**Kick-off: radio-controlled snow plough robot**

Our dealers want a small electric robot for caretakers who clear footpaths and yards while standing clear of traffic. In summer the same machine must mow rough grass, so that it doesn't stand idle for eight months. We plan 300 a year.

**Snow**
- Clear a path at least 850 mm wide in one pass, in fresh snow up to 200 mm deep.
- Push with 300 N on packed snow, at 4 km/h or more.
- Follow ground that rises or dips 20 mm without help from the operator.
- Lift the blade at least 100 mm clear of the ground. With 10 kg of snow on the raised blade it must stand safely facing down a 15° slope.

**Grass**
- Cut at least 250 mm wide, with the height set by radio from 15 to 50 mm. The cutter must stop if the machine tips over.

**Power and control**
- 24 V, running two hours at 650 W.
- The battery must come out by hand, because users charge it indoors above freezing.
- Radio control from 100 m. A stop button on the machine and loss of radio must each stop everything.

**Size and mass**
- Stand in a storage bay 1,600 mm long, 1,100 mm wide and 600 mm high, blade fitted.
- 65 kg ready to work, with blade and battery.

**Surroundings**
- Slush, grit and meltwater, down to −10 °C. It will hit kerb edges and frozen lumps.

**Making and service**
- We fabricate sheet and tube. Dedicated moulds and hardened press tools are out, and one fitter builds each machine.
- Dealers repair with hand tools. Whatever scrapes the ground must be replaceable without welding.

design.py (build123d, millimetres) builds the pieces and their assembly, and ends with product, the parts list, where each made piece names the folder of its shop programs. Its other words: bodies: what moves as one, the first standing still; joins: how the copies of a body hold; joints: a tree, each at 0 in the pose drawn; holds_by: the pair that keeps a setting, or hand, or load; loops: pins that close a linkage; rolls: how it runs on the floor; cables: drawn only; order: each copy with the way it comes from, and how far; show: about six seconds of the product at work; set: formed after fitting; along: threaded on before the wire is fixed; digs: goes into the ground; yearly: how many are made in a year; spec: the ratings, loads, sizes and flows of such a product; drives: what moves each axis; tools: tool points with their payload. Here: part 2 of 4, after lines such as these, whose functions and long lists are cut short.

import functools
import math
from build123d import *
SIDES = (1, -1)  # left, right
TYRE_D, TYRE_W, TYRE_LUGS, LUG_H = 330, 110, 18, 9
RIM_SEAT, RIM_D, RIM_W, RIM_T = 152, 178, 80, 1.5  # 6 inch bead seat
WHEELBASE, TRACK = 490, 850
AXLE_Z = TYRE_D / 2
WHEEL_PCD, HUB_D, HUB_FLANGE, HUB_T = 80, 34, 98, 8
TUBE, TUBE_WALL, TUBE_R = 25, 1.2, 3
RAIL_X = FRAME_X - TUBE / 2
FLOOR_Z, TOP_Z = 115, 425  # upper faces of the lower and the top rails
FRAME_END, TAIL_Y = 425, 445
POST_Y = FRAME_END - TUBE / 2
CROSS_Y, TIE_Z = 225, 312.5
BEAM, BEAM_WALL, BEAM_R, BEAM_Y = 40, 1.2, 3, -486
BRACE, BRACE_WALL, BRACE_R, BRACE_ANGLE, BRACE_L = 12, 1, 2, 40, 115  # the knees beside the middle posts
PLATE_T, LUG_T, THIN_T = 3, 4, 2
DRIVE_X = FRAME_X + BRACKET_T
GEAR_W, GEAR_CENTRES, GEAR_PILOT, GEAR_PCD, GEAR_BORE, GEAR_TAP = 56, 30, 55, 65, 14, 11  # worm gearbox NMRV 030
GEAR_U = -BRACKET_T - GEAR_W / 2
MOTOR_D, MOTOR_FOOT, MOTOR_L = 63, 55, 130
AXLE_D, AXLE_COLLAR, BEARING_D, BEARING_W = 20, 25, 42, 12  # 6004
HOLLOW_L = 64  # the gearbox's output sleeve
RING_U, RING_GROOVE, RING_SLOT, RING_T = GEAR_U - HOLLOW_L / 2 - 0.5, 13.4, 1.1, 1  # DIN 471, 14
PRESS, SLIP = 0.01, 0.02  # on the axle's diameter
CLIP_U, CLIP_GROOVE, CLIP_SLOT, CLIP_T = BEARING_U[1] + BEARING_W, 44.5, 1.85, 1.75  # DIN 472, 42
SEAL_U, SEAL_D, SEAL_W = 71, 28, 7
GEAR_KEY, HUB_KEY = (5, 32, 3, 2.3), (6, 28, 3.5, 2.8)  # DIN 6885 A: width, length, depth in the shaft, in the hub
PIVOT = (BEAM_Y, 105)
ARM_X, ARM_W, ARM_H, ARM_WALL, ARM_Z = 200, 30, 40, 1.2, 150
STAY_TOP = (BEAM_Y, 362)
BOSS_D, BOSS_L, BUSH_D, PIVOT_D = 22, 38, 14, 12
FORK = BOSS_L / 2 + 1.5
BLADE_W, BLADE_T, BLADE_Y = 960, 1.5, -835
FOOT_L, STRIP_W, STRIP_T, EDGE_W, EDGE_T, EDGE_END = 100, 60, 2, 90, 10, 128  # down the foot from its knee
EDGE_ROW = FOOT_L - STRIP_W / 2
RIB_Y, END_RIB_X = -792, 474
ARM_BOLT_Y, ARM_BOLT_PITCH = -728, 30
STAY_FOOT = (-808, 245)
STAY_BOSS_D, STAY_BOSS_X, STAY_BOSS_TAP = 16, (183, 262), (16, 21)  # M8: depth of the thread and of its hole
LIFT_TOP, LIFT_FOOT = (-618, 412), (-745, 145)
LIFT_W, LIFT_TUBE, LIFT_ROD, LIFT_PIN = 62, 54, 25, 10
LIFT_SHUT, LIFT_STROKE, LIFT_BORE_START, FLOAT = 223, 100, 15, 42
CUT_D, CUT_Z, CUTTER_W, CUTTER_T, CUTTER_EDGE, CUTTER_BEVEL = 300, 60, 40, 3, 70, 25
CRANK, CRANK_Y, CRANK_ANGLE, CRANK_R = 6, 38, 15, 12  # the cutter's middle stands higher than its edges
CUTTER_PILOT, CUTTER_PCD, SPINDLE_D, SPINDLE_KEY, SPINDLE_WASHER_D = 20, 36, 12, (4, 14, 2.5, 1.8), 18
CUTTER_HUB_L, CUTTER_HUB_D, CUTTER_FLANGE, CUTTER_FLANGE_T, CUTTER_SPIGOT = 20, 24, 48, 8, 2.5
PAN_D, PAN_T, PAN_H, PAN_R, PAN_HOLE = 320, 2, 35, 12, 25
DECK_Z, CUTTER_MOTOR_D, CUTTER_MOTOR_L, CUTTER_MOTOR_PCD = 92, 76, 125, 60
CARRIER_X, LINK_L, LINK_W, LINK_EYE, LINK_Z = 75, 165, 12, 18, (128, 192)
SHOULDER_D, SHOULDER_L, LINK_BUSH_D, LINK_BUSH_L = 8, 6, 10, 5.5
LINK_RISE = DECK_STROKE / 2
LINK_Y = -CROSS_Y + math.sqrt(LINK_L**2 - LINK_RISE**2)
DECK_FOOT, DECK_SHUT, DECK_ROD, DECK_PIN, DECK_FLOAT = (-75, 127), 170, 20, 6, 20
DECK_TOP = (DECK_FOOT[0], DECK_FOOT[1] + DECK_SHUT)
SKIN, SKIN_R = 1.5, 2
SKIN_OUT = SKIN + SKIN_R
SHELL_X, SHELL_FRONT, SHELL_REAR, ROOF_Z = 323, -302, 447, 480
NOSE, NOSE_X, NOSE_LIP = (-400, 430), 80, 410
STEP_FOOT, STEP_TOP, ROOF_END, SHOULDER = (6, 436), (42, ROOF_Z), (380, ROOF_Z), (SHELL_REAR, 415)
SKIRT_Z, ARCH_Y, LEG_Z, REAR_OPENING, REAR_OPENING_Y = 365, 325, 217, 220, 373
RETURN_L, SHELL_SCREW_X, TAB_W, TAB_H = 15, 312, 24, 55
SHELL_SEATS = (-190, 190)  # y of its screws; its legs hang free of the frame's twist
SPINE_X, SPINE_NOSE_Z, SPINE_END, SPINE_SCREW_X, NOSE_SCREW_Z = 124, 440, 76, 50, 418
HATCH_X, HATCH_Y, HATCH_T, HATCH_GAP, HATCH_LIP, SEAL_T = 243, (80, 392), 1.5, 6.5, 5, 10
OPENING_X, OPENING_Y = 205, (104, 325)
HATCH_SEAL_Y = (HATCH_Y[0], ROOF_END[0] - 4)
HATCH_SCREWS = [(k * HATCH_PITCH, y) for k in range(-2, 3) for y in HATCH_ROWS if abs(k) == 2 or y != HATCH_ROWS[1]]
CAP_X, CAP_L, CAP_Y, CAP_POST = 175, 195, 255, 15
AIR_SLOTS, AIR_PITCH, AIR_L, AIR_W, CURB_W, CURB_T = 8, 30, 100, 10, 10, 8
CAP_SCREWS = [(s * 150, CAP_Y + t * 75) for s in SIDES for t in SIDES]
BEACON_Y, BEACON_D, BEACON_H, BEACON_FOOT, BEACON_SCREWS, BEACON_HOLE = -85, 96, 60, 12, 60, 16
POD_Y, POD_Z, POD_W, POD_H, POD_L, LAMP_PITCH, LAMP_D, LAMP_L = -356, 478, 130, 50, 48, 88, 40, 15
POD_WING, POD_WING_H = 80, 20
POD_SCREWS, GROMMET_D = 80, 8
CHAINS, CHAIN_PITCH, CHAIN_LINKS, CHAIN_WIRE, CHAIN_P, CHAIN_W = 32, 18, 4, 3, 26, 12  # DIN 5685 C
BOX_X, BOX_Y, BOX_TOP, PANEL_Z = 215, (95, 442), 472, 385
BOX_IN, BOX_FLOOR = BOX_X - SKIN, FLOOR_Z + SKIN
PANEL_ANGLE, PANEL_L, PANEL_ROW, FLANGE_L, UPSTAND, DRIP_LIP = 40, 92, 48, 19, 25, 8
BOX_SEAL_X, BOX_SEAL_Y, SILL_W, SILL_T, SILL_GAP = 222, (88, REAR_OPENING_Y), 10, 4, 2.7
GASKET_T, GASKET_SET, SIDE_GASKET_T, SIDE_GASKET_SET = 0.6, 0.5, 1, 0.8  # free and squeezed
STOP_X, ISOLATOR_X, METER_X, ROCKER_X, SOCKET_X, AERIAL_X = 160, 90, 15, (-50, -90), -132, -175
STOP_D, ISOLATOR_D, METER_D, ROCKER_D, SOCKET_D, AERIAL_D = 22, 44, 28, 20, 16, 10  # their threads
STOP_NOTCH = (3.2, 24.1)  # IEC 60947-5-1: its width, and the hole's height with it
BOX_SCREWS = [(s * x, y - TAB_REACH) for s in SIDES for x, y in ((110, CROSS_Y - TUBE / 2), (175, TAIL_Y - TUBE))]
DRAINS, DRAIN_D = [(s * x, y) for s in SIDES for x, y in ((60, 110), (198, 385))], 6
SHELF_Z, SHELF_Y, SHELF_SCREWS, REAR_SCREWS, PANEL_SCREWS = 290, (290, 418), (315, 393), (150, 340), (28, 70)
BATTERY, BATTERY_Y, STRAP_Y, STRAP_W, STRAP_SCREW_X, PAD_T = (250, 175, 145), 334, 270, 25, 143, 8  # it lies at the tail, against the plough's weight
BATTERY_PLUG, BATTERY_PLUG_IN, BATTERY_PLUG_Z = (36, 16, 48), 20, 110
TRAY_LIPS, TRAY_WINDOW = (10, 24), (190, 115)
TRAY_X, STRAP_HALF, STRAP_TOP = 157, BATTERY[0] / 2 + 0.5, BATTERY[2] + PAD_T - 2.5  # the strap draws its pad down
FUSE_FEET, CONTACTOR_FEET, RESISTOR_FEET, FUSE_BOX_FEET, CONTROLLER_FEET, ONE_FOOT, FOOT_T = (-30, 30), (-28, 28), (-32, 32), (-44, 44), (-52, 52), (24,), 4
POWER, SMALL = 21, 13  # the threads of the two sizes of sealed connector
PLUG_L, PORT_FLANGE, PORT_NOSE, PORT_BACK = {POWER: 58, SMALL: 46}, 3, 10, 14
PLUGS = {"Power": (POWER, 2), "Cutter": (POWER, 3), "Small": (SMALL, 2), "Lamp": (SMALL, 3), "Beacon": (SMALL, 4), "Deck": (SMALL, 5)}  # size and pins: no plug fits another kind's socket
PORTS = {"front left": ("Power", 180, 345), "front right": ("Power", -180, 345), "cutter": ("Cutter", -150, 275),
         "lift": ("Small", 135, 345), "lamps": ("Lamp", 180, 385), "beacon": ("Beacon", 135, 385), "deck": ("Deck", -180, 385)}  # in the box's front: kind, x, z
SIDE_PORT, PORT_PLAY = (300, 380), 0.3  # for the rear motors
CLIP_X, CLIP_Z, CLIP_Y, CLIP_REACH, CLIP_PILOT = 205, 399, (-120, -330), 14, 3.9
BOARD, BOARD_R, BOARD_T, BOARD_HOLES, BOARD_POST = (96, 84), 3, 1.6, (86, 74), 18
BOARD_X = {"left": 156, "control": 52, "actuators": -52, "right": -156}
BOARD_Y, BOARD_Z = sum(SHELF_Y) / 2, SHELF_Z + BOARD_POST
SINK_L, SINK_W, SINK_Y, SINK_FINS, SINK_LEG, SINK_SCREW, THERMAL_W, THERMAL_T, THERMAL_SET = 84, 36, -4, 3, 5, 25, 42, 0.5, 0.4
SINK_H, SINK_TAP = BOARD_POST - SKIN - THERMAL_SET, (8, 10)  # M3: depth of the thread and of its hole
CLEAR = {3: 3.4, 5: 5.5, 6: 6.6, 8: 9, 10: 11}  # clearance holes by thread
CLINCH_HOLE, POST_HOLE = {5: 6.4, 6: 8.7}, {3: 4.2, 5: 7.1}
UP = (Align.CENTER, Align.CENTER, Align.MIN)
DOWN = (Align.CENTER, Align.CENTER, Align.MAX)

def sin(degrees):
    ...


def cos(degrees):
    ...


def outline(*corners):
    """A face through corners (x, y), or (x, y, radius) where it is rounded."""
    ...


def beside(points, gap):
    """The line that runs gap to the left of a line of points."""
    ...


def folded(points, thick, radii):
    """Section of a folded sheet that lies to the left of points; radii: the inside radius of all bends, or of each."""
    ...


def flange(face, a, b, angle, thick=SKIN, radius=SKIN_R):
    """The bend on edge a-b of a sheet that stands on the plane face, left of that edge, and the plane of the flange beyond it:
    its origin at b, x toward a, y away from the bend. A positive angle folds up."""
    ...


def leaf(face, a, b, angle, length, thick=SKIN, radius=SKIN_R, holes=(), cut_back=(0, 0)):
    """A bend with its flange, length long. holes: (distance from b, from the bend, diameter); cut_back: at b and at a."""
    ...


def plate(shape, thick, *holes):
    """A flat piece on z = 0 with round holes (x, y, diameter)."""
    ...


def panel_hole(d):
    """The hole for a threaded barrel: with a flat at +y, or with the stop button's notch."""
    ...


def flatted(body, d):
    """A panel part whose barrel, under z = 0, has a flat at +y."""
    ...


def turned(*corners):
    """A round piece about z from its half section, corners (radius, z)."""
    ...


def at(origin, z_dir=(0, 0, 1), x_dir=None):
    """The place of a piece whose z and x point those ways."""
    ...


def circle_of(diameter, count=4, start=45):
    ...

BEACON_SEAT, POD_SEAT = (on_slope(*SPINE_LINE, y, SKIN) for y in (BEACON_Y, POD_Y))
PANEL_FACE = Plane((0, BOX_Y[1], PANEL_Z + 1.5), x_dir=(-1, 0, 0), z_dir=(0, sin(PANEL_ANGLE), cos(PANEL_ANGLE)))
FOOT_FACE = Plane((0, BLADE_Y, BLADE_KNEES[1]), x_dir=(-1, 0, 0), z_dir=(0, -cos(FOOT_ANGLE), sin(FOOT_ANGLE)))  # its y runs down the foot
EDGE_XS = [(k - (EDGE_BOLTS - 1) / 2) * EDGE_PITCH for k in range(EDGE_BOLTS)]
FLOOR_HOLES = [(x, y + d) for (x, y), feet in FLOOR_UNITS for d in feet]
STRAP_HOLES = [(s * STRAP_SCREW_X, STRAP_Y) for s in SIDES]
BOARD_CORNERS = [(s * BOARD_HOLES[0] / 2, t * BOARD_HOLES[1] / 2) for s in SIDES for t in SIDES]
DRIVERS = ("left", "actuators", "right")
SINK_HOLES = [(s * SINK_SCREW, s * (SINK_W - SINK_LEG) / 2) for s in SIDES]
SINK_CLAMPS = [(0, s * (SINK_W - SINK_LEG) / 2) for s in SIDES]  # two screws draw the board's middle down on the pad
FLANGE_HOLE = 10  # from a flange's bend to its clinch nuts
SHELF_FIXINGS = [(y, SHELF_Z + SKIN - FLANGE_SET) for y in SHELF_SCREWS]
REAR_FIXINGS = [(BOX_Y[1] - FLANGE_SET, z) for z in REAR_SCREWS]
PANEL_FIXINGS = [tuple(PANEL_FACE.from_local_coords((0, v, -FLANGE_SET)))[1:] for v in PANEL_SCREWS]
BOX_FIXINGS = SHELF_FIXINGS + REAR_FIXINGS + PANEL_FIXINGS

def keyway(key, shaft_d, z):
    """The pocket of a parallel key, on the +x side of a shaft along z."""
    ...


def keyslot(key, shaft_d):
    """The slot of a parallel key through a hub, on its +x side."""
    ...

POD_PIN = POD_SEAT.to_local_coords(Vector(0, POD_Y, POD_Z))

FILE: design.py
def make_pod_bracket():
    """The lamp pod is clamped between its cheeks, and aimed there. Origin on the spine."""
    half, reach = POD_W / 2 - SKIN_R, POD_L / 2
    with BuildPart() as bracket:
        add(plate(outline((-half, -reach), (half, -reach), (half, reach), (-half, reach)), SKIN, (0, 0, GROMMET_D + 8), *[(s * POD_SCREWS / 2, 0, CLEAR[5]) for s in SIDES]))
        for s in SIDES:
            add(leaf(Plane.XY, (s * half, -s * reach), (s * half, s * reach), 90, POD_PIN.Z + 8, holes=[(reach - s * POD_PIN.Y, POD_PIN.Z - SKIN_OUT, CLEAR[5])], cut_back=(8, 8)))
        bend, front = flange(Plane.XY, (3 - half, -reach), (half - 3, -reach), 90)
        add(bend)
        wing = [(half - 3, 0), (half - 3, 2), (POD_WING, 2), (POD_W / 2 + 4, POD_WING_H), (POD_W / 2 + 1, POD_WING_H), (POD_W / 2 + 1, 7)]  # the foot flares out beside the lamps
        with BuildSketch(front):
            with Locations((half - 3, 0)):
                add(outline(*wing, *[(-x, y) for x, y in wing[::-1]]))
        extrude(amount=SKIN)
    return bracket.part


def make_hatch():
    """Origin under its middle; the slots under the cap air the power box, and its rear edge is a drip lip."""
    middle = sum(HATCH_Y) / 2
    front, rear = HATCH_Y[0] - middle, HATCH_Y[1] - middle - SKIN_OUT
    with BuildPart() as hatch:
        with BuildSketch():
            add(outline((-HATCH_X, front, 5), (HATCH_X, front, 5), (HATCH_X, rear), (-HATCH_X, rear)))
            with Locations(*[(x, y - middle) for x, y in HATCH_SCREWS]):
                Circle(CLEAR[5] / 2, mode=Mode.SUBTRACT)
            with Locations(*[(x, y - middle) for x, y in CAP_SCREWS]):
                Circle(POST_HOLE[5] / 2, mode=Mode.SUBTRACT)
            with Locations((0, CAP_Y - middle)):
                with GridLocations(AIR_PITCH, 0, AIR_SLOTS, 1):
                    SlotOverall(AIR_L, AIR_W, rotation=90, mode=Mode.SUBTRACT)
        extrude(amount=HATCH_T)
        add(leaf(Plane.XY, (HATCH_X, rear), (-HATCH_X, rear), -90, HATCH_LIP, HATCH_T))
    return hatch.part


def make_hatch_seal():
    """Origin under its middle."""
    middle = sum(HATCH_SEAL_Y) / 2
    with BuildPart() as seal:
        with BuildSketch():
            RectangleRounded(2 * HATCH_X, HATCH_SEAL_Y[1] - HATCH_SEAL_Y[0], 5)
            with Locations((0, sum(OPENING_Y) / 2 - middle)):
                RectangleRounded(2 * OPENING_X, OPENING_Y[1] - OPENING_Y[0], 12, mode=Mode.SUBTRACT)
            with Locations(*[(x, y - middle) for x, y in HATCH_SCREWS]):
                Circle(8 / 2, mode=Mode.SUBTRACT)
        extrude(amount=SEAL_T)
    return seal.part


def make_vent_curb():
    """Closed-cell foam round the hatch's slots: air passes over it, melt water stays out."""
    wide, long = AIR_SLOTS * AIR_PITCH, AIR_L + CURB_W
    with BuildPart() as curb:
        with BuildSketch():
            RectangleRounded(wide + 2 * CURB_W, long + 2 * CURB_W, 5 + CURB_W)
            RectangleRounded(wide, long, 5, mode=Mode.SUBTRACT)
        extrude(amount=CURB_T)
    return curb.part


def make_vent_cap():
    """A shallow tray, upside down, that keeps the snow off the hatch's slots."""
    x, y = CAP_X - SKIN_OUT, CAP_L / 2 - SKIN_OUT
    corners = [(-x, -y), (x, -y), (x, y), (-x, y)]
    with BuildPart() as cap:
        add(plate(outline(*corners), SKIN, *[(u, v - CAP_Y, CLEAR[5]) for u, v in CAP_SCREWS]))
        for a, b in zip(corners, corners[1:] + corners[:1]):
            gap = (Vector(b) - Vector(a)).normalized()
            add(leaf(Plane.XY, tuple(Vector(a) + gap)[:2], tuple(Vector(b) - gap)[:2], -90, CAP_POST - HATCH_T - SKIN_R - 2.5))
    return cap.part


# ---------------------------------------------------------------- power box

def make_power_box():
    """Floor and both sides; origin on the floor under the robot's middle."""
    front, rear = BOX_Y
    with BuildPart() as box:
        with BuildSketch(Plane.XZ.offset(-rear)):
            add(folded([(-BOX_X, BOX_TOP), (-BOX_X, FLOOR_Z), (BOX_X, FLOOR_Z), (BOX_X, BOX_TOP)], SKIN, SKIN_R))
        extrude(amount=rear - front)
        with BuildSketch(Plane.YZ):
            add(outline((ROOF_END[0] - 2, BOX_TOP), (rear, SHOULDER[1] - 2), (rear, BOX_TOP)))
            with Locations(*BOX_FIXINGS):
                Circle(6 / 2)
            with Locations(SIDE_PORT):
                add(panel_hole(POWER))
        extrude(amount=BOX_X, both=True, mode=Mode.SUBTRACT)
        for places, d in ((FLOOR_HOLES + STRAP_HOLES, CLINCH_HOLE[5]), (BOX_SCREWS, CLINCH_HOLE[6]), (DRAINS, DRAIN_D)):
            with Locations(*[(x, y, BOX_FLOOR) for x, y in places]):
                Hole(d / 2, SKIN)
    return box.part


def make_box_front():
    """Welded into the power box."""
    with BuildPart() as front:
        with BuildSketch():
            add(outline((-BOX_IN, BOX_FLOOR, SKIN_R), (BOX_IN, BOX_FLOOR, SKIN_R), (BOX_IN, BOX_TOP), (-BOX_IN, BOX_TOP)))
            for kind, x, z in PORTS.values():
                with Locations((x, z)):
                    add(panel_hole(PLUGS[kind][0]), mode=Mode.SUBTRACT)
        extrude(amount=SKIN)
    return front.part


def make_box_seal():
    """Stuck under the roof, where the box's rim presses into it. Origin under its middle."""
    with BuildPart() as seal:
        with BuildSketch():
            RectangleRounded(2 * BOX_SEAL_X, BOX_SEAL_Y[1] - BOX_SEAL_Y[0], 5)
            with Locations((0, (sum(OPENING_Y) - sum(BOX_SEAL_Y)) / 2)):
                RectangleRounded(2 * OPENING_X, OPENING_Y[1] - OPENING_Y[0], 12, mode=Mode.SUBTRACT)
        extrude(amount=SEAL_T)
    return seal.part


def make_sill_seal():
    """One is stuck on the box's floor under the rear panel's foot, one inside that panel's top under the control panel's eave."""
    with BuildPart() as seal:
        Box(2 * (BOX_IN - SKIN_R), SILL_W, SILL_T, align=UP)
    return seal.part


def make_side_gasket():
    """Lies between the box's side and the flanges of both panels. Its x runs rearward and its y up from the floor."""
    line = [(BOX_Y[1], BOX_FLOOR + SKIN_R), *[tuple(PANEL_FACE.from_local_coords((0, v)))[1:] for v in (0, PANEL_L)]]
    return plate(outline(*line, *beside(line, SKIN_OUT + FLANGE_L)[::-1]), SIDE_GASKET_T, *[(y, z, CLEAR[5]) for y, z in REAR_FIXINGS + PANEL_FIXINGS])


SHELF_HALF = BOX_IN - SKIN_OUT
PANEL_HALF = SHELF_HALF - SIDE_GASKET_SET


def make_rear_panel():
    """Its x runs to the robot's right, its y up from the floor; z = 0 is its inner face."""
    foot, top, half = BOX_FLOOR + SILL_GAP + SKIN_OUT, PANEL_Z - 1, PANEL_HALF - 2
    low = foot + 3
    with BuildPart() as panel:
        side = [(half, foot), (half, low), (PANEL_HALF, low), (PANEL_HALF, top)]
        add(plate(outline(*side, *[(-x, y) for x, y in side[::-1]]), SKIN))
        add(leaf(Plane.XY, (-half, foot), (half, foot), -90, SILL_W))  # its bend rides up on the sill seal
        add(leaf(Plane.XY, (PANEL_HALF, low), (PANEL_HALF, top), -90, FLANGE_L, holes=[(top - z, FLANGE_HOLE, CLINCH_HOLE[5]) for z in REAR_SCREWS], cut_back=(14, 0)))
        add(leaf(Plane.XY, (-PANEL_HALF, top), (-PANEL_HALF, low), -90, FLANGE_L, holes=[(z - low, FLANGE_HOLE, CLINCH_HOLE[5]) for z in REAR_SCREWS], cut_back=(0, 14)))
    return panel.part


PANEL_CUTS = [(STOP_X, STOP_D), (ISOLATOR_X, ISOLATOR_D), (METER_X, METER_D), *[(x, ROCKER_D) for x in ROCKER_X], (SOCKET_X, SOCKET_D), (AERIAL_X, AERIAL_D)]


def make_control_panel():
    """Its x runs to the robot's right, its y up the slope; z = 0 is its inner face. Its lower lip sheds water over the rear panel."""
    eave, low, half, wing = -1, 2, PANEL_HALF - 2, BOX_IN - 0.5
    with BuildPart() as panel:
        side = [(half, eave), (half, low), (PANEL_HALF, low), (PANEL_HALF, PANEL_L)]
        with BuildSketch():
            add(outline(*side, *[(-x, y) for x, y in side[::-1]]))
            for x, d in PANEL_CUTS:
                with Locations((-x, PANEL_ROW)):
                    add(panel_hole(d), mode=Mode.SUBTRACT)
        extrude(amount=SKIN)
        add(leaf(Plane.XY, (PANEL_HALF, low), (PANEL_HALF, PANEL_L), -90, FLANGE_L, holes=[(PANEL_L - v, FLANGE_HOLE, CLINCH_HOLE[5]) for v in PANEL_SCREWS], cut_back=(0, 14)))
        add(leaf(Plane.XY, (-PANEL_HALF, PANEL_L), (-PANEL_HALF, low), -90, FLANGE_L, holes=[(v - low, FLANGE_HOLE, CLINCH_HOLE[5]) for v in PANEL_SCREWS], cut_back=(14, 0)))
        add(leaf(Plane.XY, (-half, eave), (half, eave), PANEL_ANGLE - 90, DRIP_LIP))
        bend, upstand = flange(Plane.XY, (half, PANEL_L), (-half, PANEL_L), 90 - PANEL_ANGLE)
        add(bend)
        with BuildSketch(upstand):
            add(outline((0, 0), (2 * half, 0), (half + wing, 2), (half + wing, UPSTAND), (half - wing, UPSTAND), (half - wing, 2)))
        extrude(amount=SKIN)
    return panel.part


def make_shelf():
    """Carries the four boards. Origin under its middle."""
    half = (SHELF_Y[1] - SHELF_Y[0]) / 2 - SKIN_OUT
    posts = [(x + u, v, POST_HOLE[3]) for x in BOARD_X.values() for u, v in BOARD_CORNERS]
    sinks = [(BOARD_X[name] + u, SINK_Y + v, CLEAR[3]) for name in DRIVERS for u, v in SINK_HOLES]
    with BuildPart() as shelf:
        add(plate(outline((-SHELF_HALF, -half), (SHELF_HALF, -half), (SHELF_HALF, half), (-SHELF_HALF, half)), SKIN, *posts, *sinks))
        for s in SIDES:
            add(leaf(Plane.XY, (s * SHELF_HALF, -s * (half - 1)), (s * SHELF_HALF, s * (half - 1)), -90, FLANGE_L, holes=[(half - 1 + y - BOARD_Y, FLANGE_HOLE, CLINCH_HOLE[5]) for y in SHELF_SCREWS]))
            add(leaf(Plane.XY, (s * (SHELF_HALF - 1), s * half), (-s * (SHELF_HALF - 1), s * half), -90, 10))
    return shelf.part


def make_battery_tray():
    """Its lips keep the battery from sliding; the battery is lifted over the low front one and drawn out from under the shelf. Origin under the battery's middle."""
    half = BATTERY[1] / 2 + 1 + SKIN
    with BuildPart() as tray:
        with BuildSketch(Plane.YZ):
            add(folded([(-half, TRAY_LIPS[0]), (-half, 0), (half, 0), (half, TRAY_LIPS[1])], SKIN, SKIN_R))
        extrude(amount=TRAY_X, both=True)
        with BuildSketch():
            RectangleRounded(*TRAY_WINDOW, 12)
        extrude(amount=SKIN, mode=Mode.SUBTRACT)
        with Locations(*[(x, y - BATTERY_Y, SKIN) for x, y in STRAP_HOLES]):
            Hole(CLEAR[5] / 2)
    return tray.part


def make_battery_strap():
    """Origin on the tray."""
    half, top = STRAP_HALF, STRAP_TOP
    with BuildPart() as strap:
        with BuildSketch(Plane.XZ):
            add(folded([(1 - TRAY_X, 0), (-half, 0), (-half, top), (half, top), (half, 0), (TRAY_X - 1, 0)], SKIN, SKIN_R))
        extrude(amount=STRAP_W / 2, both=True)
        with Locations(*[(x, 0, SKIN) for x, _ in STRAP_HOLES]):
            Hole(6 / 2, SKIN)
    return strap.part


def make_battery_pad():
    """Stuck under the strap."""
    with BuildPart() as pad:
        Box(BATTERY[0] - 20, STRAP_W, PAD_T, align=UP)
    return pad.part


def sink_section():
    """The heat sink's corners, across and up: a comb whose legs stand on the shelf."""
    half, under = SINK_W / 2, SINK_H - 3.5
    gap = (SINK_W - 2 * SINK_LEG - 2.5 * SINK_FINS) / (SINK_FINS + 1)
    corners = [(-half, 0)]
    for k in range(SINK_FINS + 1):
        start = SINK_LEG - half + k * (gap + 2.5)
        corners += [(start, 0), (start, under), (start + gap, under), (start + gap, 0)]
    return corners + [(half, 0), (half, SINK_H), (-half, SINK_H)]


def make_heat_sink():
    with BuildPart() as sink:
        with BuildSketch(Plane.YZ):
            add(outline(*sink_section()))
        extrude(amount=SINK_L / 2, both=True)
        with Locations(*SINK_HOLES, *[Plane((x, y, SINK_H), z_dir=(0, 0, -1)) for x, y in SINK_CLAMPS]):
            Cylinder(3 / 2, SINK_TAP[0], align=UP, mode=Mode.SUBTRACT)
            Cylinder(2.5 / 2, SINK_TAP[1], align=UP, mode=Mode.SUBTRACT)
    return sink.part


def make_thermal_pad():
    with BuildPart() as pad:
        Box(SINK_L, THERMAL_W, THERMAL_T, align=UP)
        with Locations(*SINK_CLAMPS):
            Hole(CLEAR[3] / 2)
    return pad.part


def bare_board(*screws):
    with BuildSketch() as shape:
        RectangleRounded(*BOARD, BOARD_R)
    return plate(shape.sketch, BOARD_T, *[(x, y, 3.2) for x, y in (*BOARD_CORNERS, *screws)])


def make_drive_board():
    """Two H-bridges."""
    return bare_board(*[(x, SINK_Y + y) for x, y in SINK_CLAMPS])


def make_control_board():
    """Microcontroller, 5 V converter and four switched outputs."""
    return bare_board()


# ---------------------------------------------------------------- bought units

def make_tyre():
    """About z, with its middle plane on z = 0; tyre and inner tube are one wall."""
    r, base, half = TYRE_D / 2, TYRE_D / 2 - LUG_H, TYRE_W / 2
    bead, step = RIM_SEAT / 2, 360 / TYRE_LUGS
    wall = [(bead, RIM_W / 2 - 10), (bead, RIM_W / 2), (RIM_D / 2 + 1, RIM_W / 2), (118, half - 1, 40), (base - 4, half - 4, 16), (base, 15)]
    lining = [(base - 7, 15), (base - 10, half - 10, 12), (118, half - 7, 34), (RIM_D / 2, RIM_W / 2 - 8)]
    flip = lambda side: [(c[0], -c[1], *c[2:]) for c in side[::-1]]
    shoulder = [(base - 3, 11), (r, 12), (r - 1.5, 34), (r - 6, half - 1, 8), (base - 20, half), (base - 24, half - 6), (base - 7, half - 12)]
    with BuildPart() as tyre:
        add(turned(*wall, *flip(wall), *flip(lining), *lining))
        lugs = []
        for section, arc, start in ((shoulder, 0.6, 0.2), (flip(shoulder), 0.6, 0.2), ([(base - 3, -17), (r, -16), (r, 16), (base - 3, 17)], 0.5, -0.25)):
            with BuildPart(mode=Mode.PRIVATE) as lug:
                with BuildSketch(Plane.XZ):
                    add(outline(*section))
                revolve(axis=Axis.Z, revolution_arc=arc * step)
            lugs += [lug.part.rotate(Axis.Z, (k + start) * step) for k in range(TYRE_LUGS)]
        add(lugs)
    return tyre.part


def make_rim():
    """Two pressed halves back to back, with the tube's valve."""
    seat, half = RIM_SEAT / 2, RIM_W / 2
    dish = [(HUB_D / 2 + 0.1, 0), (59, 0), (65, 24), (seat, 29), (seat, half), (RIM_D / 2 - 2, half), (RIM_D / 2, half + 6)]
    with BuildPart() as rim:
        with BuildSketch(Plane.XZ):
            add(folded(dish, RIM_T, (4, 4, 0.1, 0.1, 1)))
            mirror(about=Plane.XZ)
        revolve(axis=Axis.Z)
        with Locations(*circle_of(WHEEL_PCD)):
            Cylinder(CLEAR[8] / 2, 10, mode=Mode.SUBTRACT)
        with Locations(Plane((61, 0, 12), z_dir=(-1, 0, 1.2))):
            Cylinder(3.5, 24, align=UP)
    return rim.part


def make_gear_case():
    """The output runs along z, the worm stands along y."""
    with BuildPart() as case:
        with BuildSketch():
            add(outline((-40, -40, 8), (GEAR_CENTRES + 26, -40, 8), (GEAR_CENTRES + 26, 40, 8), (-40, 40, 8)))
        extrude(amount=GEAR_W / 2 - 3, both=True)
        Cylinder(39, GEAR_W)
        Cylinder((GEAR_PILOT - 0.05) / 2, GEAR_W + 10)
        with Locations(Plane((GEAR_CENTRES, 40, 0), x_dir=(1, 0, 0), z_dir=(0, 1, 0))):
            Cylinder(24, MOTOR_FOOT - 40, align=UP)
        with BuildSketch(Plane((GEAR_CENTRES, MOTOR_FOOT, 0), x_dir=(1, 0, 0), z_dir=(0, 1, 0))):
            RectangleRounded(MOTOR_D + 1, MOTOR_D + 1, 8)
        extrude(amount=-8)
        Cylinder(25.1 / 2, 2 * GEAR_W, mode=Mode.SUBTRACT)
        with Locations(*[Plane((x, y, s * GEAR_W / 2), z_dir=(0, 0, -s)) for x, y in circle_of(GEAR_PCD) for s in SIDES]):
            Cylinder(6 / 2, GEAR_TAP, align=UP, mode=Mode.SUBTRACT)
    return case.part


def motor_can(d, length):
    """A permanent-magnet motor on z = 0, with the seams of its end shields."""
    r = d / 2
    return turned((0, 0), (r, 0), (r, 10), (r - 0.6, 10), (r - 0.6, length - 26), (r, length - 26), (r, length - 4, 3), (16, length - 4), (14, length), (0, length))


def make_wheel_motor():
    return motor_can(MOTOR_D, MOTOR_L)


def make_gear_output():
    with BuildPart() as sleeve:
        Cylinder(25 / 2, HOLLOW_L)
        Cylinder(GEAR_BORE / 2, 2 * GEAR_W, mode=Mode.SUBTRACT)
        add(keyslot(GEAR_KEY, GEAR_BORE), mode=Mode.SUBTRACT)
    return sleeve.part


def make_cutter_motor():
    with BuildPart() as motor:
        add(motor_can(CUTTER_MOTOR_D, CUTTER_MOTOR_L))
        Cylinder(PAN_HOLE / 2 - 0.2, THIN_T + PAN_T, align=DOWN)
        Cylinder(15.1 / 2, 2 * 40, mode=Mode.SUBTRACT)
        with Locations(*circle_of(CUTTER_MOTOR_PCD)):
            Cylinder(5 / 2, 10, align=UP, mode=Mode.SUBTRACT)
    return motor.part


MOTOR_Z, CUTTER_HUB_Z = DECK_Z + THIN_T, CUT_Z + CRANK + CUTTER_T
SPINDLE_KEY_Z = CUTTER_HUB_Z + CUTTER_HUB_L / 2


def make_cutter_spindle():
    """The cutter motor's shaft, with its origin on the motor's face."""
    tip, shoulder, r = CUTTER_HUB_Z - MOTOR_Z, CUTTER_HUB_Z + CUTTER_HUB_L - MOTOR_Z, (SPINDLE_D - SLIP) / 2
    with BuildPart() as spindle:
        add(turned((2.5, tip), (r - 0.5, tip), (r, tip + 0.5), (r, shoulder), (7.5, shoulder), (7.5, 39.9), (0, 39.9), (0, tip + 15), (2.5, tip + 15)))
        add(keyway(SPINDLE_KEY, SPINDLE_D, SPINDLE_KEY_Z - MOTOR_Z), mode=Mode.SUBTRACT)
    return spindle.part


def make_lift_housing():
    """Origin on its upper pin, which lies along y; the rod points to +z and the motor lies at -x."""
    end = LIFT_SHUT - FLOAT - 20  # the shut rod stands out far enough for the ears to float up it
    with BuildPart() as housing:
        with BuildSketch(Plane.XZ):
            add(outline((38, 38, 4), (38, -10, 12), (16, -50, 22), (-30, -22, 30), (-80, 5, 12), (-80, 38, 4)))
        extrude(amount=LIFT_W / 2, both=True)
        fillet(housing.edges().filter_by(Axis.Y, reverse=True), 3)
        add(turned((0, 30), (LIFT_TUBE / 2, 30), (LIFT_TUBE / 2, end - 14), (LIFT_TUBE / 2 + 1, end - 14), (LIFT_TUBE / 2 + 1, end, 3), (0, end)))
        with Locations((0, 0, LIFT_BORE_START)):
            Cylinder(LIFT_ROD / 2 + 0.1, LIFT_SHUT, align=UP, mode=Mode.SUBTRACT)
        Cylinder(LIFT_PIN / 2 + 0.1, 2 * LIFT_W, rotation=(90, 0, 0), mode=Mode.SUBTRACT)
    return housing.part


def make_lift_motor():
    return motor_can(44, 75)


def push_rod(d, length, pin):
    """An actuator's rod, with its origin on its eye."""
    with BuildPart() as rod:
        with Locations((0, 0, d / 2)):
            Cylinder(d / 2, length + d / 2, align=DOWN)
        chamfer(rod.edges().group_by(Axis.Z)[-1], 2)
        Cylinder(pin / 2 + 0.1, 2 * d, rotation=(90, 0, 0), mode=Mode.SUBTRACT)
    return rod.part


def make_lift_rod():
    return push_rod(LIFT_ROD, LIFT_SHUT - LIFT_BORE_START, LIFT_PIN)


def make_deck_housing():
    """Origin on its upper pin, which lies along y; the rod points to +z and the motor lies at -x."""
    low, end = 14, DECK_SHUT - DECK_FLOAT - 12
    with BuildPart() as housing:
        with BuildSketch(Plane.XY.offset(low)):
            with Locations((-19, 0)):
                SlotCenterToCenter(38, 44)
        extrude(amount=30)
        fillet(housing.edges().filter_by(Axis.Z, reverse=True), 2.5)
        Box(DECK_ROD, DECK_ROD, low + 2, align=UP)
        Cylinder(DECK_ROD / 2, DECK_ROD, rotation=(90, 0, 0))
        add(turned((0, 40), (16.5, 40), (16.5, end - 14), (18, end - 14), (18, end), (0, end)))
        with Locations((0, 0, 42)):
            Cylinder(DECK_ROD / 2 + 0.1, DECK_SHUT, align=UP, mode=Mode.SUBTRACT)
        Cylinder(DECK_PIN / 2 + 0.1, 2 * DECK_ROD, rotation=(90, 0, 0), mode=Mode.SUBTRACT)
    return housing.part


def make_deck_motor():
    return turned((0, 0), (17, 0), (17, 58, 3), (0, 58))


def make_deck_rod():
    return push_rod(DECK_ROD, DECK_SHUT - 42, DECK_PIN)


def make_lamp_pod():
    """Origin between its two side screws; the lamps look along -y."""
    face = Plane.XZ.offset(POD_L / 2)
    with BuildPart() as pod:
        with BuildSketch(Plane.XZ):
            RectangleRounded(POD_W, POD_H, 9)
        extrude(amount=POD_L / 2, both=True)
        fillet(pod.edges().group_by(Axis.Y)[-1], 6)
        with Locations((0, -LAMP_L / 2 - 3, POD_H / 2)):
            Box(POD_W - 26, POD_L + LAMP_L - 6, 3, align=UP)  # visor
        with BuildSketch(face):
            with GridLocations(LAMP_PITCH, 0, 2, 1):
                Circle(LAMP_D / 2)
                Circle(LAMP_D / 2 - 7, mode=Mode.SUBTRACT)
        extrude(amount=LAMP_L)
        with Locations(*[Plane((s * POD_W / 2, 0, 0), z_dir=(-s, 0, 0)) for s in SIDES]):
            Cylinder(5 / 2, 12, align=UP, mode=Mode.SUBTRACT)
    return pod.part


def make_lamp_lens():
    r = LAMP_D / 2 - 7
    return turned((0, 0), (r, 0), (r, LAMP_L - 1, 9), (0, LAMP_L - 1))


def make_beacon_base():
    with BuildPart() as base:
        add(turned((0, -5), (BEACON_HOLE / 2 - 0.2, -5), (BEACON_HOLE / 2 - 0.2, 0), (BEACON_D / 2, 0), (BEACON_D / 2, BEACON_FOOT), (12, BEACON_FOOT), (12, 40), (0, 40)))
        with GridLocations(BEACON_SCREWS, 0, 2, 1):
            Cylinder(5 / 2, 10.5, align=UP, mode=Mode.SUBTRACT)
    return base.part


def make_beacon_lens():
    r = BEACON_D / 2
    return turned((r - 3, BEACON_FOOT), (r, BEACON_FOOT), (r - 2, BEACON_H - 7, 8), (18, BEACON_H, 60), (0, BEACON_H), (0, BEACON_H - 3), (18, BEACON_H - 3), (r - 5, BEACON_H - 10, 6))


BATTERY_SOCKET = Plane((0, BATTERY_PLUG_IN - BATTERY[1] / 2, BATTERY_PLUG_Z), x_dir=(1, 0, 0), z_dir=(0, -1, 0))


def battery_plug_section(play=0):
    """Two cut corners key it."""
    half, high, key = BATTERY_PLUG[0] / 2 + play, BATTERY_PLUG[1] / 2 + play, 5
    return outline((-half, -high), (half, -high), (half, high - key), (half - key, high), (key - half, high), (-half, high - key))


def make_battery():
    """Its socket lies sunk in the front face, so that no pole is bare."""
    with BuildPart() as battery:
        Box(*BATTERY, align=UP)
        fillet(battery.edges(), 4)
        with BuildSketch(BATTERY_SOCKET):
            add(battery_plug_section(0.1))
        extrude(amount=BATTERY_PLUG_IN, mode=Mode.SUBTRACT)
        with BuildSketch(*[Plane.YZ.offset(s * BATTERY[0] / 2) for s in SIDES]):
            with Locations((0, BATTERY[2] - 28)):
                RectangleRounded(90, 24, 8)
        extrude(amount=12, both=True, mode=Mode.SUBTRACT)
    return battery.part


def make_battery_plug():
    with BuildPart() as plug:
        with BuildSketch():
            add(battery_plug_section())
        extrude(amount=BATTERY_PLUG[2])
    return plug.part


def footed(width, feet, body, studs=()):
    """A part that is screwed to the floor by a foot along y. body: its width, length and height; studs: y of its terminals."""
    front, rear = min(-body[1] / 2, feet[0] - 7), feet[-1] + 7
    with BuildPart() as part:
        add(plate(outline((-width / 2, front, 4), (width / 2, front, 4), (width / 2, rear, 4), (-width / 2, rear, 4)), FOOT_T, *[(0, y, CLEAR[5]) for y in feet]))
        with BuildSketch():
            RectangleRounded(*body[:2], 4)
        extrude(amount=body[2])
        for y in studs:
            with Locations((0, y, body[2])):
                Cylinder(3, 10, align=UP)
    return part.part


FUSE_BODY, BLADE_FUSE_BODY, CONTACTOR_BODY, RESISTOR_BODY = (26, 46, 20), (14, 28, 30), (40, 42, 56), (16, 50, 16)
FUSE_BOX_BODY, CONTROLLER_BODY, TILT_BODY = (64, 74, 32), (50, 90, 32), (16, 28, 24)
FUSE_STUDS, CONTACTOR_STUDS, FUSE_BOX_STUDS = (-15, 15), (-14, 0, 14), (-30, 30)  # the contactor's: main contact, common, back contact


def make_main_fuse():
    return footed(26, FUSE_FEET, FUSE_BODY, FUSE_STUDS)


def make_blade_fuse():
    return footed(16, ONE_FOOT, BLADE_FUSE_BODY)


def make_contactor():
    return footed(30, CONTACTOR_FEET, CONTACTOR_BODY, CONTACTOR_STUDS)


def make_fuse_box():
    return footed(64, FUSE_BOX_FEET, FUSE_BOX_BODY, FUSE_BOX_STUDS)


def make_brake_resistor():
    return footed(29, RESISTOR_FEET, RESISTOR_BODY)


def make_cutter_controller():
    return footed(50, CONTROLLER_FEET, CONTROLLER_BODY)


def make_tilt_switch():
    return footed(16, ONE_FOOT, TILT_BODY)


def make_receiver():
    with BuildPart() as receiver:
        Box(47, 26, 15, align=UP)
        fillet(receiver.edges().filter_by(Axis.Z), 3)
    return receiver.part


# Parts in the control panel have their origin under their flange.

def ring_nut(thread, out, thick):
    with BuildPart() as nut:
        with BuildSketch(Plane.XY.offset(-SKIN - GASKET_SET)):
            Circle(out / 2)
            with PolarLocations(out / 2, 12):
                Circle(0.05 * out, mode=Mode.SUBTRACT)
            Circle(thread / 2, mode=Mode.SUBTRACT)
        extrude(amount=-thick)
    return nut.part


def make_stop_body():
    with BuildPart() as body:
        add(turned((0, -13), (11, -13), (11, 0), (14.75, 0), (14.75, 11, 1.2), (9.15, 11), (9.15, 5), (0, 5)))
        Box(STOP_NOTCH[0] - PORT_PLAY, STOP_NOTCH[1] - STOP_D / 2 - PORT_PLAY, SKIN + GASKET_SET - 0.2, align=(Align.CENTER, Align.MIN, Align.MAX))  # its lug
    return body.part


def make_stop_gasket():
    with BuildPart() as gasket:
        with BuildSketch():
            Circle(29.5 / 2)
            add(panel_hole(STOP_D), mode=Mode.SUBTRACT)
        extrude(amount=GASKET_T)
    return gasket.part


def make_stop_head():
    return turned((0, 10), (9, 10), (9, 20), (20, 20, 1.5), (20, 39, 9.5), (0, 39))


def make_stop_contacts():
    with BuildPart() as contacts:
        with BuildSketch(Plane.XY.offset(-13)):
            RectangleRounded(29.5, 29.5, 2)
        extrude(amount=-6)
        with Locations((0, 0, -13)):
            Box(9.7, 38, 34, align=DOWN)
        with Locations(*[(0, s * 19, -39) for s in SIDES]):
            Box(4.5, 12, 4.5, mode=Mode.SUBTRACT)  # the wires go in here
        with Locations(*[(0, s * 14, -47) for s in SIDES]):
            Cylinder(3.25, 2, mode=Mode.SUBTRACT)  # terminal screws
    return contacts.part

def make_isolator_body():
    with BuildPart() as body:
        add(flatted(turned((0, -38), (22, -38), (22, 0), (27, 0), (27, 5, 2), (6.1, 5), (6.1, -4), (8.1, -4), (8.1, -8), (0, -8)), ISOLATOR_D))
        with Locations(*[(s * 11, 0, -38) for s in SIDES]):
            Cylinder(3, 12, align=DOWN)
    return body.part


def make_isolator_key():
    with BuildPart() as key:
        add(turned((0, -7.9), (8, -7.9), (8, -4.1), (6, -4.1), (6, 5.1), (15, 5.1), (14, 12), (0, 12)))
        with BuildSketch(Plane.XY.offset(12)):
            SlotOverall(42, 9, rotation=90)
        extrude(amount=12)
    return key.part


def make_voltmeter():
    return flatted(turned((0, -30), (14, -30), (14, 0), (18.5, 0), (18.5, 5, 2), (15, 5), (15, 4), (0, 4)), METER_D)


def make_rocker_body():
    r = ROCKER_D / 2
    with BuildPart() as body:
        add(flatted(turned((0, -14), (r, -14), (r, 0), (12.5, 0), (12.5, 2, 1), (0, 2)), ROCKER_D))
        Sphere(8.5, mode=Mode.SUBTRACT)
        with Locations(*[(0, s * 3.5, -14) for s in SIDES]):
            Box(4.8, 0.8, 8, align=DOWN)
    return body.part


def make_rocker():
    r, tip = 8.3, 10
    with BuildPart() as rocker:
        with Locations(Rot(tip, 0, 0)):
            Sphere(r)
            with Locations((0, 0, -r / 2)):
                Box(2 * r, 2 * r, r, align=DOWN, mode=Mode.SUBTRACT)
            for s, side in ((1, Align.MIN), (-1, Align.MAX)):
                with Locations(Location((0, 0, 1.8), (s * tip, 0, 0))):
                    Box(3 * r, 3 * r, 2 * r, align=(Align.CENTER, side, Align.MIN), mode=Mode.SUBTRACT)
    return rocker.part


def make_charge_socket():
    with BuildPart() as socket:
        add(flatted(turned((0, -14), (8, -14), (8, 0), (9.5, 0), (9.5, 2.5), (8, 2.5), (8, 9), (6.6, 9), (6.6, 0), (0, 0)), SOCKET_D))
        with PolarLocations(3.8, 3):
            Cylinder(1, 7, align=UP)
    return socket.part


def make_charge_cap():
    """Keeps snow and fingers off the socket's live pins."""
    return turned((7.9, 2.5), (9.5, 2.5), (9.5, 11, 1), (0, 11), (0, 9.2), (7.9, 9.2))


def make_aerial():
    return flatted(turned((0, -12), (5, -12), (5, 0), (16, 0), (15, 13, 6), (0, 13)), AERIAL_D)


# ---------------------------------------------------------------- standard parts

def screw_shank(d, length):
    return turned((0, -length), (0.4 * d, -length), (d / 2, 0.1 * d - length), (d / 2, 0), (0, 0))


def hexagon(flats, high):
    with BuildPart() as part:
        with BuildSketch():
            RegularPolygon(flats / 2, 6, major_radius=False)
        extrude(amount=high)
        add(turned((0, 0), (flats / 2, 0), (0.6 * flats, 0.07 * flats), (0.6 * flats, high - 0.07 * flats), (flats / 2, high), (0, high)), mode=Mode.INTERSECT)
    return part.part


FLATS = {5: 8, 6: 10, 8: 13}
PITCH = {3: 0.5, 5: 0.8, 6: 1, 8: 1.25}


@functools.cache
def make_hex_bolt(d, length):
    """ISO 4017."""
    with BuildPart() as bolt:
        add(screw_shank(d, length))
        add(hexagon(FLATS[d], {5: 3.5, 6: 4, 8: 5.3}[d]))
    return bolt.part


def socket_head(shank, head, key, deep):
    with BuildPart() as screw:
        add([shank, head])
        with BuildSketch(Plane.XY.offset(head.bounding_box().max.Z)):
            RegularPolygon(key / 2, 6, major_radius=False)
        extrude(amount=-deep, mode=Mode.SUBTRACT)
    return screw.part


@functools.cache
def make_cap_screw(d, length):
    """ISO 4762."""
    r = {3: 2.75, 5: 4.25, 6: 5}[d]
    return socket_head(screw_shank(d, length), turned((0, 0), (r, 0), (r, 0.9 * d), (r - 0.1 * d, d), (0, d)), {3: 2.5, 5: 4, 6: 5}[d], 0.55 * d)


@functools.cache
def make_button_screw(d, length):
    """ISO 7380."""
    r, high = {3: 2.85, 5: 4.75, 6: 5.25}[d], 0.55 * d
    return socket_head(screw_shank(d, length), turned((0, 0), (r, 0), (r, 0.15 * high), (0.78 * r, 0.72 * high, 0.5 * d), (0.42 * r, high), (0, high)), {3: 2, 5: 3, 6: 4}[d], 0.33 * d)


def make_tapping_screw():
    """4.8 x 13, pan head."""
    with BuildPart() as screw:
        add(turned((0, -13), (2.4, -9.5), (2.4, 0), (4.75, 0), (4.75, 3.5, 2), (0, 3.5)))
        with Locations((0, 0, 3.5)):
            Box(4.6, 1, 4, mode=Mode.SUBTRACT)
            Box(1, 4.6, 4, mode=Mode.SUBTRACT)
    return screw.part


@functools.cache
def make_lock_nut(d):
    """ISO 7040."""
    high, whole = {5: (4.7, 6.2), 6: (5.2, 7), 8: (6.8, 9.2)}[d]
    with BuildPart() as nut:
        add(hexagon(FLATS[d], high))
        add(turned((0, high), (0.47 * FLATS[d], high), (0.4 * FLATS[d], whole), (0, whole)))
        Cylinder(d / 2, 3 * whole, mode=Mode.SUBTRACT)
    return nut.part


def make_clinch_nut(d):
    out, high = {5: (8.7, 2), 6: (11, 4)}[d]
    return turned((d / 2, -0.9), (CLINCH_HOLE[d] / 2, -0.9), (CLINCH_HOLE[d] / 2, 0), (out / 2, 0), (out / 2, high), (d / 2, high))


def make_carriage_bolt():
    """DIN 603, M8 x 25."""
    with BuildPart() as bolt:
        with Locations((0, 0, 4.5 - 13.36)):
            Sphere(13.36)
        split(bisect_by=Plane.XY)
        Box(8, 8, 5, align=DOWN)
        add(screw_shank(8, 25))
    return bolt.part


def make_shoulder_screw():
    """ISO 7379, 8 x 6 with M6; its shoulder seats on z = 0."""
    r, head, top = SHOULDER_D / 2, 13 / 2, SHOULDER_L + 5.5
    return socket_head(screw_shank(6, 11), turned((0, 0), (r, 0), (r, SHOULDER_L), (head, SHOULDER_L), (head, top - 0.5), (head - 0.5, top), (0, top)), 4, 3.3)


PIN_SIZES = {6: (10, 2, 1.6, 1.6), 10: (18, 4, 3.2, 2), 12: (20, 4, 3.2, 2.5)}  # ISO 2341 B: head, its height, cross hole, the washer's thickness


def cross_hole(d, grip):
    """How far under a clevis pin's head its split pin lies."""
    return grip + PIN_SIZES[d][3] + PIN_SIZES[d][2] / 2 + 0.1


def make_clevis_pin(d, length, grip):
    head, high, hole, _ = PIN_SIZES[d]
    with BuildPart() as pin:
        add(turned((0, -length), (d / 2 - 0.8, -length), (d / 2, 2 - length), (d / 2, 0), (head / 2, 0), (head / 2, high - 1), (head / 2 - 1, high), (0, high)))
        with Locations((0, 0, -cross_hole(d, grip))):
            Cylinder(hole / 2, 2 * d, rotation=(0, 90, 0), mode=Mode.SUBTRACT)
    return pin.part


@functools.cache
def make_split_pin(d):
    """ISO 1234, with its legs spread; it lies along x about the axis of a clevis pin of diameter d."""
    wire, r = 0.86 * PIN_SIZES[d][2], d / 2
    with BuildPart() as pin:
        Cylinder(wire / 2, d + 1.2 * wire, rotation=(0, 90, 0))
        with BuildSketch():
            with Locations((r + wire - 0.2, 0)):
                Circle(wire)
                Circle(wire / 2, mode=Mode.SUBTRACT)
            add(outline((-r - 0.1, 1.9 * wire), (-r - 0.1, -1.5 * wire), (-r - wire / 2, -1.5 * wire), (-r - wire / 2, 1.9 * wire)))
        extrude(amount=0.4 * wire, both=True)
    return pin.part


def make_key(key):
    """DIN 6885 A, along x on z = 0."""
    with BuildPart() as part:
        with BuildSketch():
            SlotOverall(key[1], key[0])
        extrude(amount=key[0])
    return part.part


def make_inner_ring():
    """6004."""
    return turned((AXLE_D / 2, 0, 0.6), (13.5, 0), (13.5, BEARING_W), (AXLE_D / 2, BEARING_W, 0.6))


def make_outer_ring():
    """6004, with its seals."""
    return turned((13.75, 0.3), (18, 0.3), (18, 0), (BEARING_D / 2, 0, 0.6), (BEARING_D / 2, BEARING_W, 0.6), (18, BEARING_W), (18, BEARING_W - 0.3), (13.75, BEARING_W - 0.3))


def make_circlip():
    """DIN 472, 42 x 1.75."""
    r = CLIP_GROOVE / 2
    with BuildPart() as clip:
        with BuildSketch():
            Circle(r)
            with Locations((0, -0.8)):
                Circle(r - 3.3, mode=Mode.SUBTRACT)
            with Locations(*[(s * 6, 3.6 - r) for s in SIDES]):
                Circle(2.5)
                Circle(1.25, mode=Mode.SUBTRACT)
            with Locations((0, -r)):
                Rectangle(7.1, 12, mode=Mode.SUBTRACT)
        extrude(amount=CLIP_T)
    return clip.part


def make_shaft_circlip():
    """DIN 471, 14 x 1."""
    r, lug, gap = RING_GROOVE / 2, 3.5, 3.3
    with BuildPart() as clip:
        with BuildSketch():
            with Locations((0, 0.4)):
                Circle(r + 1.7)
            with Locations(*[(s * gap, -0.6 * r) for s in SIDES]):
                Rectangle(gap, r + lug, align=(Align.CENTER, Align.MAX))
            Circle(r + lug, mode=Mode.INTERSECT)
            Circle(r, mode=Mode.SUBTRACT)
            Rectangle(gap, 2 * r, align=(Align.CENTER, Align.MAX), mode=Mode.SUBTRACT)
            with Locations(*[(s * gap, -7.8) for s in SIDES]):
                Circle(1.7 / 2, mode=Mode.SUBTRACT)
        extrude(amount=RING_T)
    return clip.part


def make_shaft_seal():
    """28 x 42 x 7, its open side on z = 0."""
    r, out = SEAL_D / 2, BEARING_D / 2
    return turned((out, 0.6), (out, SEAL_W), (r + 1.5, SEAL_W), (r, SEAL_W - 0.5), (r + 1.3, SEAL_W - 2), (r, 2), (r + 1.6, 0.4), (r + 2.6, 1), (r + 2.2, SEAL_W - 2), (out - 2.2, SEAL_W - 2), (out - 2, 0), (out - 0.6, 0))


def make_pivot_bush():
    bore, out = (PIVOT_D + 0.06) / 2, BUSH_D / 2
    return turned((bore, -11), (out - 0.4, -11), (out, -10.2), (out, 0), (10, 0), (10, 1), (bore, 1))


def make_link_bush():
    """Origin under its flange."""
    bore, out, long = (SHOULDER_D + 0.06) / 2, LINK_BUSH_D / 2, LINK_BUSH_L - 1
    return turned((bore, -long), (out - 0.3, -long), (out, 0.5 - long), (out, 0), (7.5, 0), (7.5, 1), (bore, 1))


def make_tube_plug(size, wall, radius):
    grip = size - 2 * wall + 0.08  # over its ribs, once it is in
    with BuildPart() as plug:
        with BuildSketch():
            RectangleRounded(size, size, radius)
        extrude(amount=3)
        fillet(plug.edges().group_by(Axis.Z)[-1], 1.2)
        with BuildSketch():
            RectangleRounded(grip, grip, radius - wall)
            Rectangle(size - 7, size - 7, mode=Mode.SUBTRACT)
        extrude(amount=-12)
    return plug.part


@functools.cache
def make_port_socket(size, pins):
    """A sealed panel socket with female contacts. Origin under its flange."""
    r, top = size / 2, PORT_FLANGE + PORT_NOSE
    with BuildPart() as socket:
        add(flatted(turned((0, -PORT_BACK), (r - 0.5, -PORT_BACK), (r, 0.5 - PORT_BACK), (r, 0), (r + 3.5, 0), (r + 3.5, PORT_FLANGE), (r + 1.5, PORT_FLANGE), (r + 1.5, top), (0, top)), size))
        with Locations(*[(x, y, top) for x, y in circle_of(size / 2, pins, 0)]):
            Hole(size / 14, PORT_NOSE)
    return socket.part


@functools.cache
def make_port_nut(size):
    with BuildPart() as nut:
        add(hexagon(size + 6, 5))
        Cylinder(size / 2, 20, mode=Mode.SUBTRACT)
    return nut.part


@functools.cache
def make_port_plug(size, pins):
    """Its ring screws onto the socket; its tail grips the cable. Origin on the socket's flange."""
    r, long = size / 2, PLUG_L[size]
    with BuildPart() as plug:
        add(turned((r + 1.5, 0), (r + 4, 0, 1), (r + 4, 15, 1), (r + 1, 15), (r + 1, long - 16), (r + 2, long - 16), (r + 2, long - 6), (r - 1, long), (0, long), (0, PORT_NOSE), (r + 1.5, PORT_NOSE)))
        with Locations(*[(x, y, PORT_NOSE) for x, y in circle_of(size / 2, pins, 0)]):
            Cylinder(size / 14 - 0.05, PORT_NOSE - 1, align=DOWN)
    return plug.part


def make_grommet():
    """Pushed in from outside: its inner lip is a cone."""
    bore, hole, lip, barb, cone = 2.5, GROMMET_D / 2, 1.8, 0.6, 3
    return turned((bore, lip, 0.4), (hole + 2, lip, 0.7), (hole + 2, 0), (hole, 0), (hole, -SKIN), (hole + barb, -SKIN), (hole - 0.4, -SKIN - cone), (bore, -SKIN - cone))


def make_cable_clip():
    """A nylon P-clip, with its screw on the origin and its loop at +x."""
    with BuildPart() as clip:
        with BuildSketch(Plane.XZ):
            with Locations((CLIP_REACH, 5.4)):
                Circle(5.4)
            with Locations((-6, 0)):
                Rectangle(CLIP_REACH + 6, 2.4, align=(Align.MIN, Align.MIN))
            with Locations((CLIP_REACH, 5.4)):
                Circle(4.2, mode=Mode.SUBTRACT)
        extrude(amount=5, both=True)
        Hole(5.2 / 2)
    return clip.part


def make_chain():
    """The inside of the first link's end lies on the origin; that link stands in the xz plane."""
    r = (CHAIN_W - CHAIN_WIRE) / 2
    side = (CHAIN_P + CHAIN_WIRE) / 2 - r
    with BuildPart() as link:
        with BuildLine(Plane.XZ):
            Line((-r, 0), (-r, side))
            ThreePointArc((-r, side), (0, side + r), (r, side))
            Line((r, side), (r, -side))
            ThreePointArc((r, -side), (0, -side - r), (-r, -side))
            Line((-r, -side), (-r, 0))
        with BuildSketch():
            with Locations((-r, 0)):
                Circle(CHAIN_WIRE / 2)
        sweep()
    return Part([Location((0, 0, -CHAIN_P / 2 - k * (CHAIN_P - 0.02)), (0, 0, 90 * (k % 2))) * link.part.solid() for k in range(CHAIN_LINKS)])


# ---------------------------------------------------------------- places

FLIP = Rot(180, 0, 0)
CORNERS = {"front left": (1, -1), "front right": (-1, -1), "rear left": (1, 1), "rear right": (-1, 1)}
HUBS = [at((s * DRIVE_X, t * WHEELBASE / 2, AXLE_Z), (s, 0, 0), (0, 0, 1)) for s, t in CORNERS.values()]  # z outward, x up
GEARS = [at((s * (DRIVE_X + GEAR_U), t * WHEELBASE / 2, AXLE_Z), (-t, 0, 0), (0, -t, 0)) for s, t in CORNERS.values()]


def on_axles(u, x=0, y=0):
    return [hub * Pos(x, y, u) for hub in HUBS]


def round_axles(u, pcd):
    return [hub * Pos(x, y, u) for hub in HUBS for x, y in circle_of(pcd)]


def key_seat(key, shaft_d, z):
    return at((shaft_d / 2 - key[2], 0, z), (1, 0, 0), (0, 0, 1))


def outward(x, y, z):
    """Two places, x to each side of the middle, whose z points outward."""
    return [at((s * x, y, z), (s, 0, 0), (0, 0, 1)) for s in SIDES]


def behind(places, depth):
    """The places that face the other way, depth behind."""
    return [place * Pos(0, 0, -depth) * FLIP for place in places]


def ahead(places, rise):
    return [place * Pos(0, 0, rise) for place in places]


def split_pin_seats(pins, d, grip):
    return ahead(pins, -cross_hole(d, grip))


def in_panel(x):
    return PANEL_FACE.location * Pos(-x, PANEL_ROW)


def on_gasket(x):
    return in_panel(x) * Pos(0, 0, GASKET_SET)


LOW_Z, RAIL_Z = FLOOR_Z - TUBE / 2, TOP_Z - TUBE / 2
CROSS_PLACES = [(-POST_Y, LOW_Z), (-CROSS_Y, LOW_Z), (CROSS_Y, LOW_Z), (TAIL_Y - TUBE / 2, LOW_Z), (0, TIE_Z)]
BRACE_PLACES = [at((s * RAIL_X, t * TUBE / 2, TOP_Z - TUBE - BRACE_L * cos(BRACE_ANGLE)), (0, t * sin(BRACE_ANGLE), cos(BRACE_ANGLE)), (0, -t * cos(BRACE_ANGLE), sin(BRACE_ANGLE))) for t in SIDES for s in SIDES]
PLUG_PLACES = [at((s * RAIL_X, y, z), (0, math.copysign(1, y), 0), (1, 0, 0)) for y, z in ((-FRAME_END, LOW_Z), (TAIL_Y, LOW_Z), (FRAME_END, RAIL_Z)) for s in SIDES]
CLIP_PLACES = [*[at((s * RAIL_X, y, TOP_Z - TUBE), (0, 0, -1), (-s, 0, 0)) for s, y in ((1, CLIP_Y[0]), (-1, CLIP_Y[0]), (1, CLIP_Y[1]))], at((CLIP_X, BEAM_Y - BEAM / 2, CLIP_Z), (0, -1, 0), (0, 0, -1))]

LIFT_WAY = Vector(0, *LIFT_FOOT) - Vector(0, *LIFT_TOP)
LIFT = at((0, *LIFT_TOP), LIFT_WAY, (0, LIFT_WAY.Z, -LIFT_WAY.Y))
STAY_WAY = Vector(0, *STAY_FOOT) - Vector(0, *STAY_TOP)
PIVOT_GRIP, TOP_GRIP, FOOT_GRIP, DECK_GRIP = 2 * (FORK + PLATE_T), LIFT_W + 1 + 2 * PLATE_T, LIFT_ROD + 1 + 2 * PLATE_T, DECK_ROD + 1 + 2 * PLATE_T
PIVOT_PINS = outward(ARM_X + PIVOT_GRIP / 2, *PIVOT)
TOP_PIN, FOOT_PIN = outward(TOP_GRIP / 2, *LIFT_TOP)[:1], outward(FOOT_GRIP / 2, *LIFT_FOOT)[:1]
DECK_PINS = [outward(DECK_GRIP / 2, *p)[0] for p in (DECK_TOP, DECK_FOOT)]
ARM_BOLTS = [p for t in SIDES for p in outward(ARM_X + ARM_W / 2 + 2 * PLATE_T, ARM_BOLT_Y, ARM_Z + t * ARM_BOLT_PITCH / 2)]
STAY_BOLTS, STAY_BOSSES = outward(END_RIB_X + BLADE_T, *STAY_FOOT), outward(STAY_BOSS_X[1], *STAY_TOP)
EDGE_SEAT = FOOT_FACE.location * Pos(0, EDGE_ROW)
EDGE_SEATS = [EDGE_SEAT * Pos(x, 0, EDGE_T + STRIP_T) for x in EDGE_XS]

DECK = at((0, *DECK_TOP), (0, 0, -1), (0, 1, 0))
LINK_X = CARRIER_X + (SHOULDER_L - LINK_BUSH_L) / 2 + 1  # the links' inner faces, on their bushes' flanges
LINK_ENDS = [(s, z) for z in LINK_Z for s in SIDES]
POST_PIVOTS = [p for z in LINK_Z for p in outward(CARRIER_X, -CROSS_Y, z)]
CARRIER_PIVOTS = [p for z in LINK_Z for p in outward(CARRIER_X, LINK_Y, z + LINK_RISE)]

WALL_Y = BOX_Y[0] + 2  # outer face of the box's front
HATCH_Z = ROOF_Z + HATCH_GAP
TRAY_Z = BOX_FLOOR + SKIN
CLINCHED = {  # M5 screws that go into clinch nuts: their seats, and the stack between seat and nut
    "shelf": ([p for y, z in SHELF_FIXINGS for p in outward(BOX_X, y, z)], 2 * SKIN),
    "rear": ([p for y, z in REAR_FIXINGS for p in outward(BOX_X, y, z)], 2 * SKIN + SIDE_GASKET_SET),
    "panel": ([p for y, z in PANEL_FIXINGS for p in outward(BOX_X, y, z)], 2 * SKIN + SIDE_GASKET_SET),
    "units": ([Pos(x, y, BOX_FLOOR + FOOT_T) for x, y in FLOOR_HOLES], FOOT_T + SKIN),
    "strap": ([Pos(x, y, TRAY_Z + SKIN) for x, y in STRAP_HOLES], 3 * SKIN),
    "shell": ([Pos(s * SHELL_SCREW_X, y, SKIRT_Z - THIN_T) * FLIP for y in SHELL_SEATS for s in SIDES], THIN_T + SKIN),
    "spine": ([Pos(s * SPINE_SCREW_X, SPINE_END - 12, ROOF_Z + SKIN) for s in SIDES], 2 * SKIN),
    "nose": ([at((s * SPINE_SCREW_X, NOSE[0] - SKIN, NOSE_SCREW_Z), (0, -1, 0)) for s in SIDES], 2 * SKIN),
    "bracket": ([POD_SEAT.location * Pos(s * POD_SCREWS / 2, 0, SKIN) for s in SIDES], 2 * SKIN),
}
SCREW_SEATS = {name: seats for name, (seats, _) in CLINCHED.items()} | {
    "beacon": [BEACON_SEAT.location * Pos(s * BEACON_SCREWS / 2, 0, -SKIN) * FLIP for s in SIDES],
    "pod": outward(POD_W / 2 + SKIN, POD_Y, POD_Z),
    "hatch": [Pos(x, y, HATCH_Z + HATCH_T) for x, y in HATCH_SCREWS],
    "cap": [Pos(x, y, HATCH_Z + CAP_POST + SKIN) for x, y in CAP_SCREWS],
}
BOARDS = {name: Pos(x, BOARD_Y, BOARD_Z) for name, x in BOARD_X.items()}
BOARD_SEATS = [board * Pos(u, v) for board in BOARDS.values() for u, v in BOARD_CORNERS]
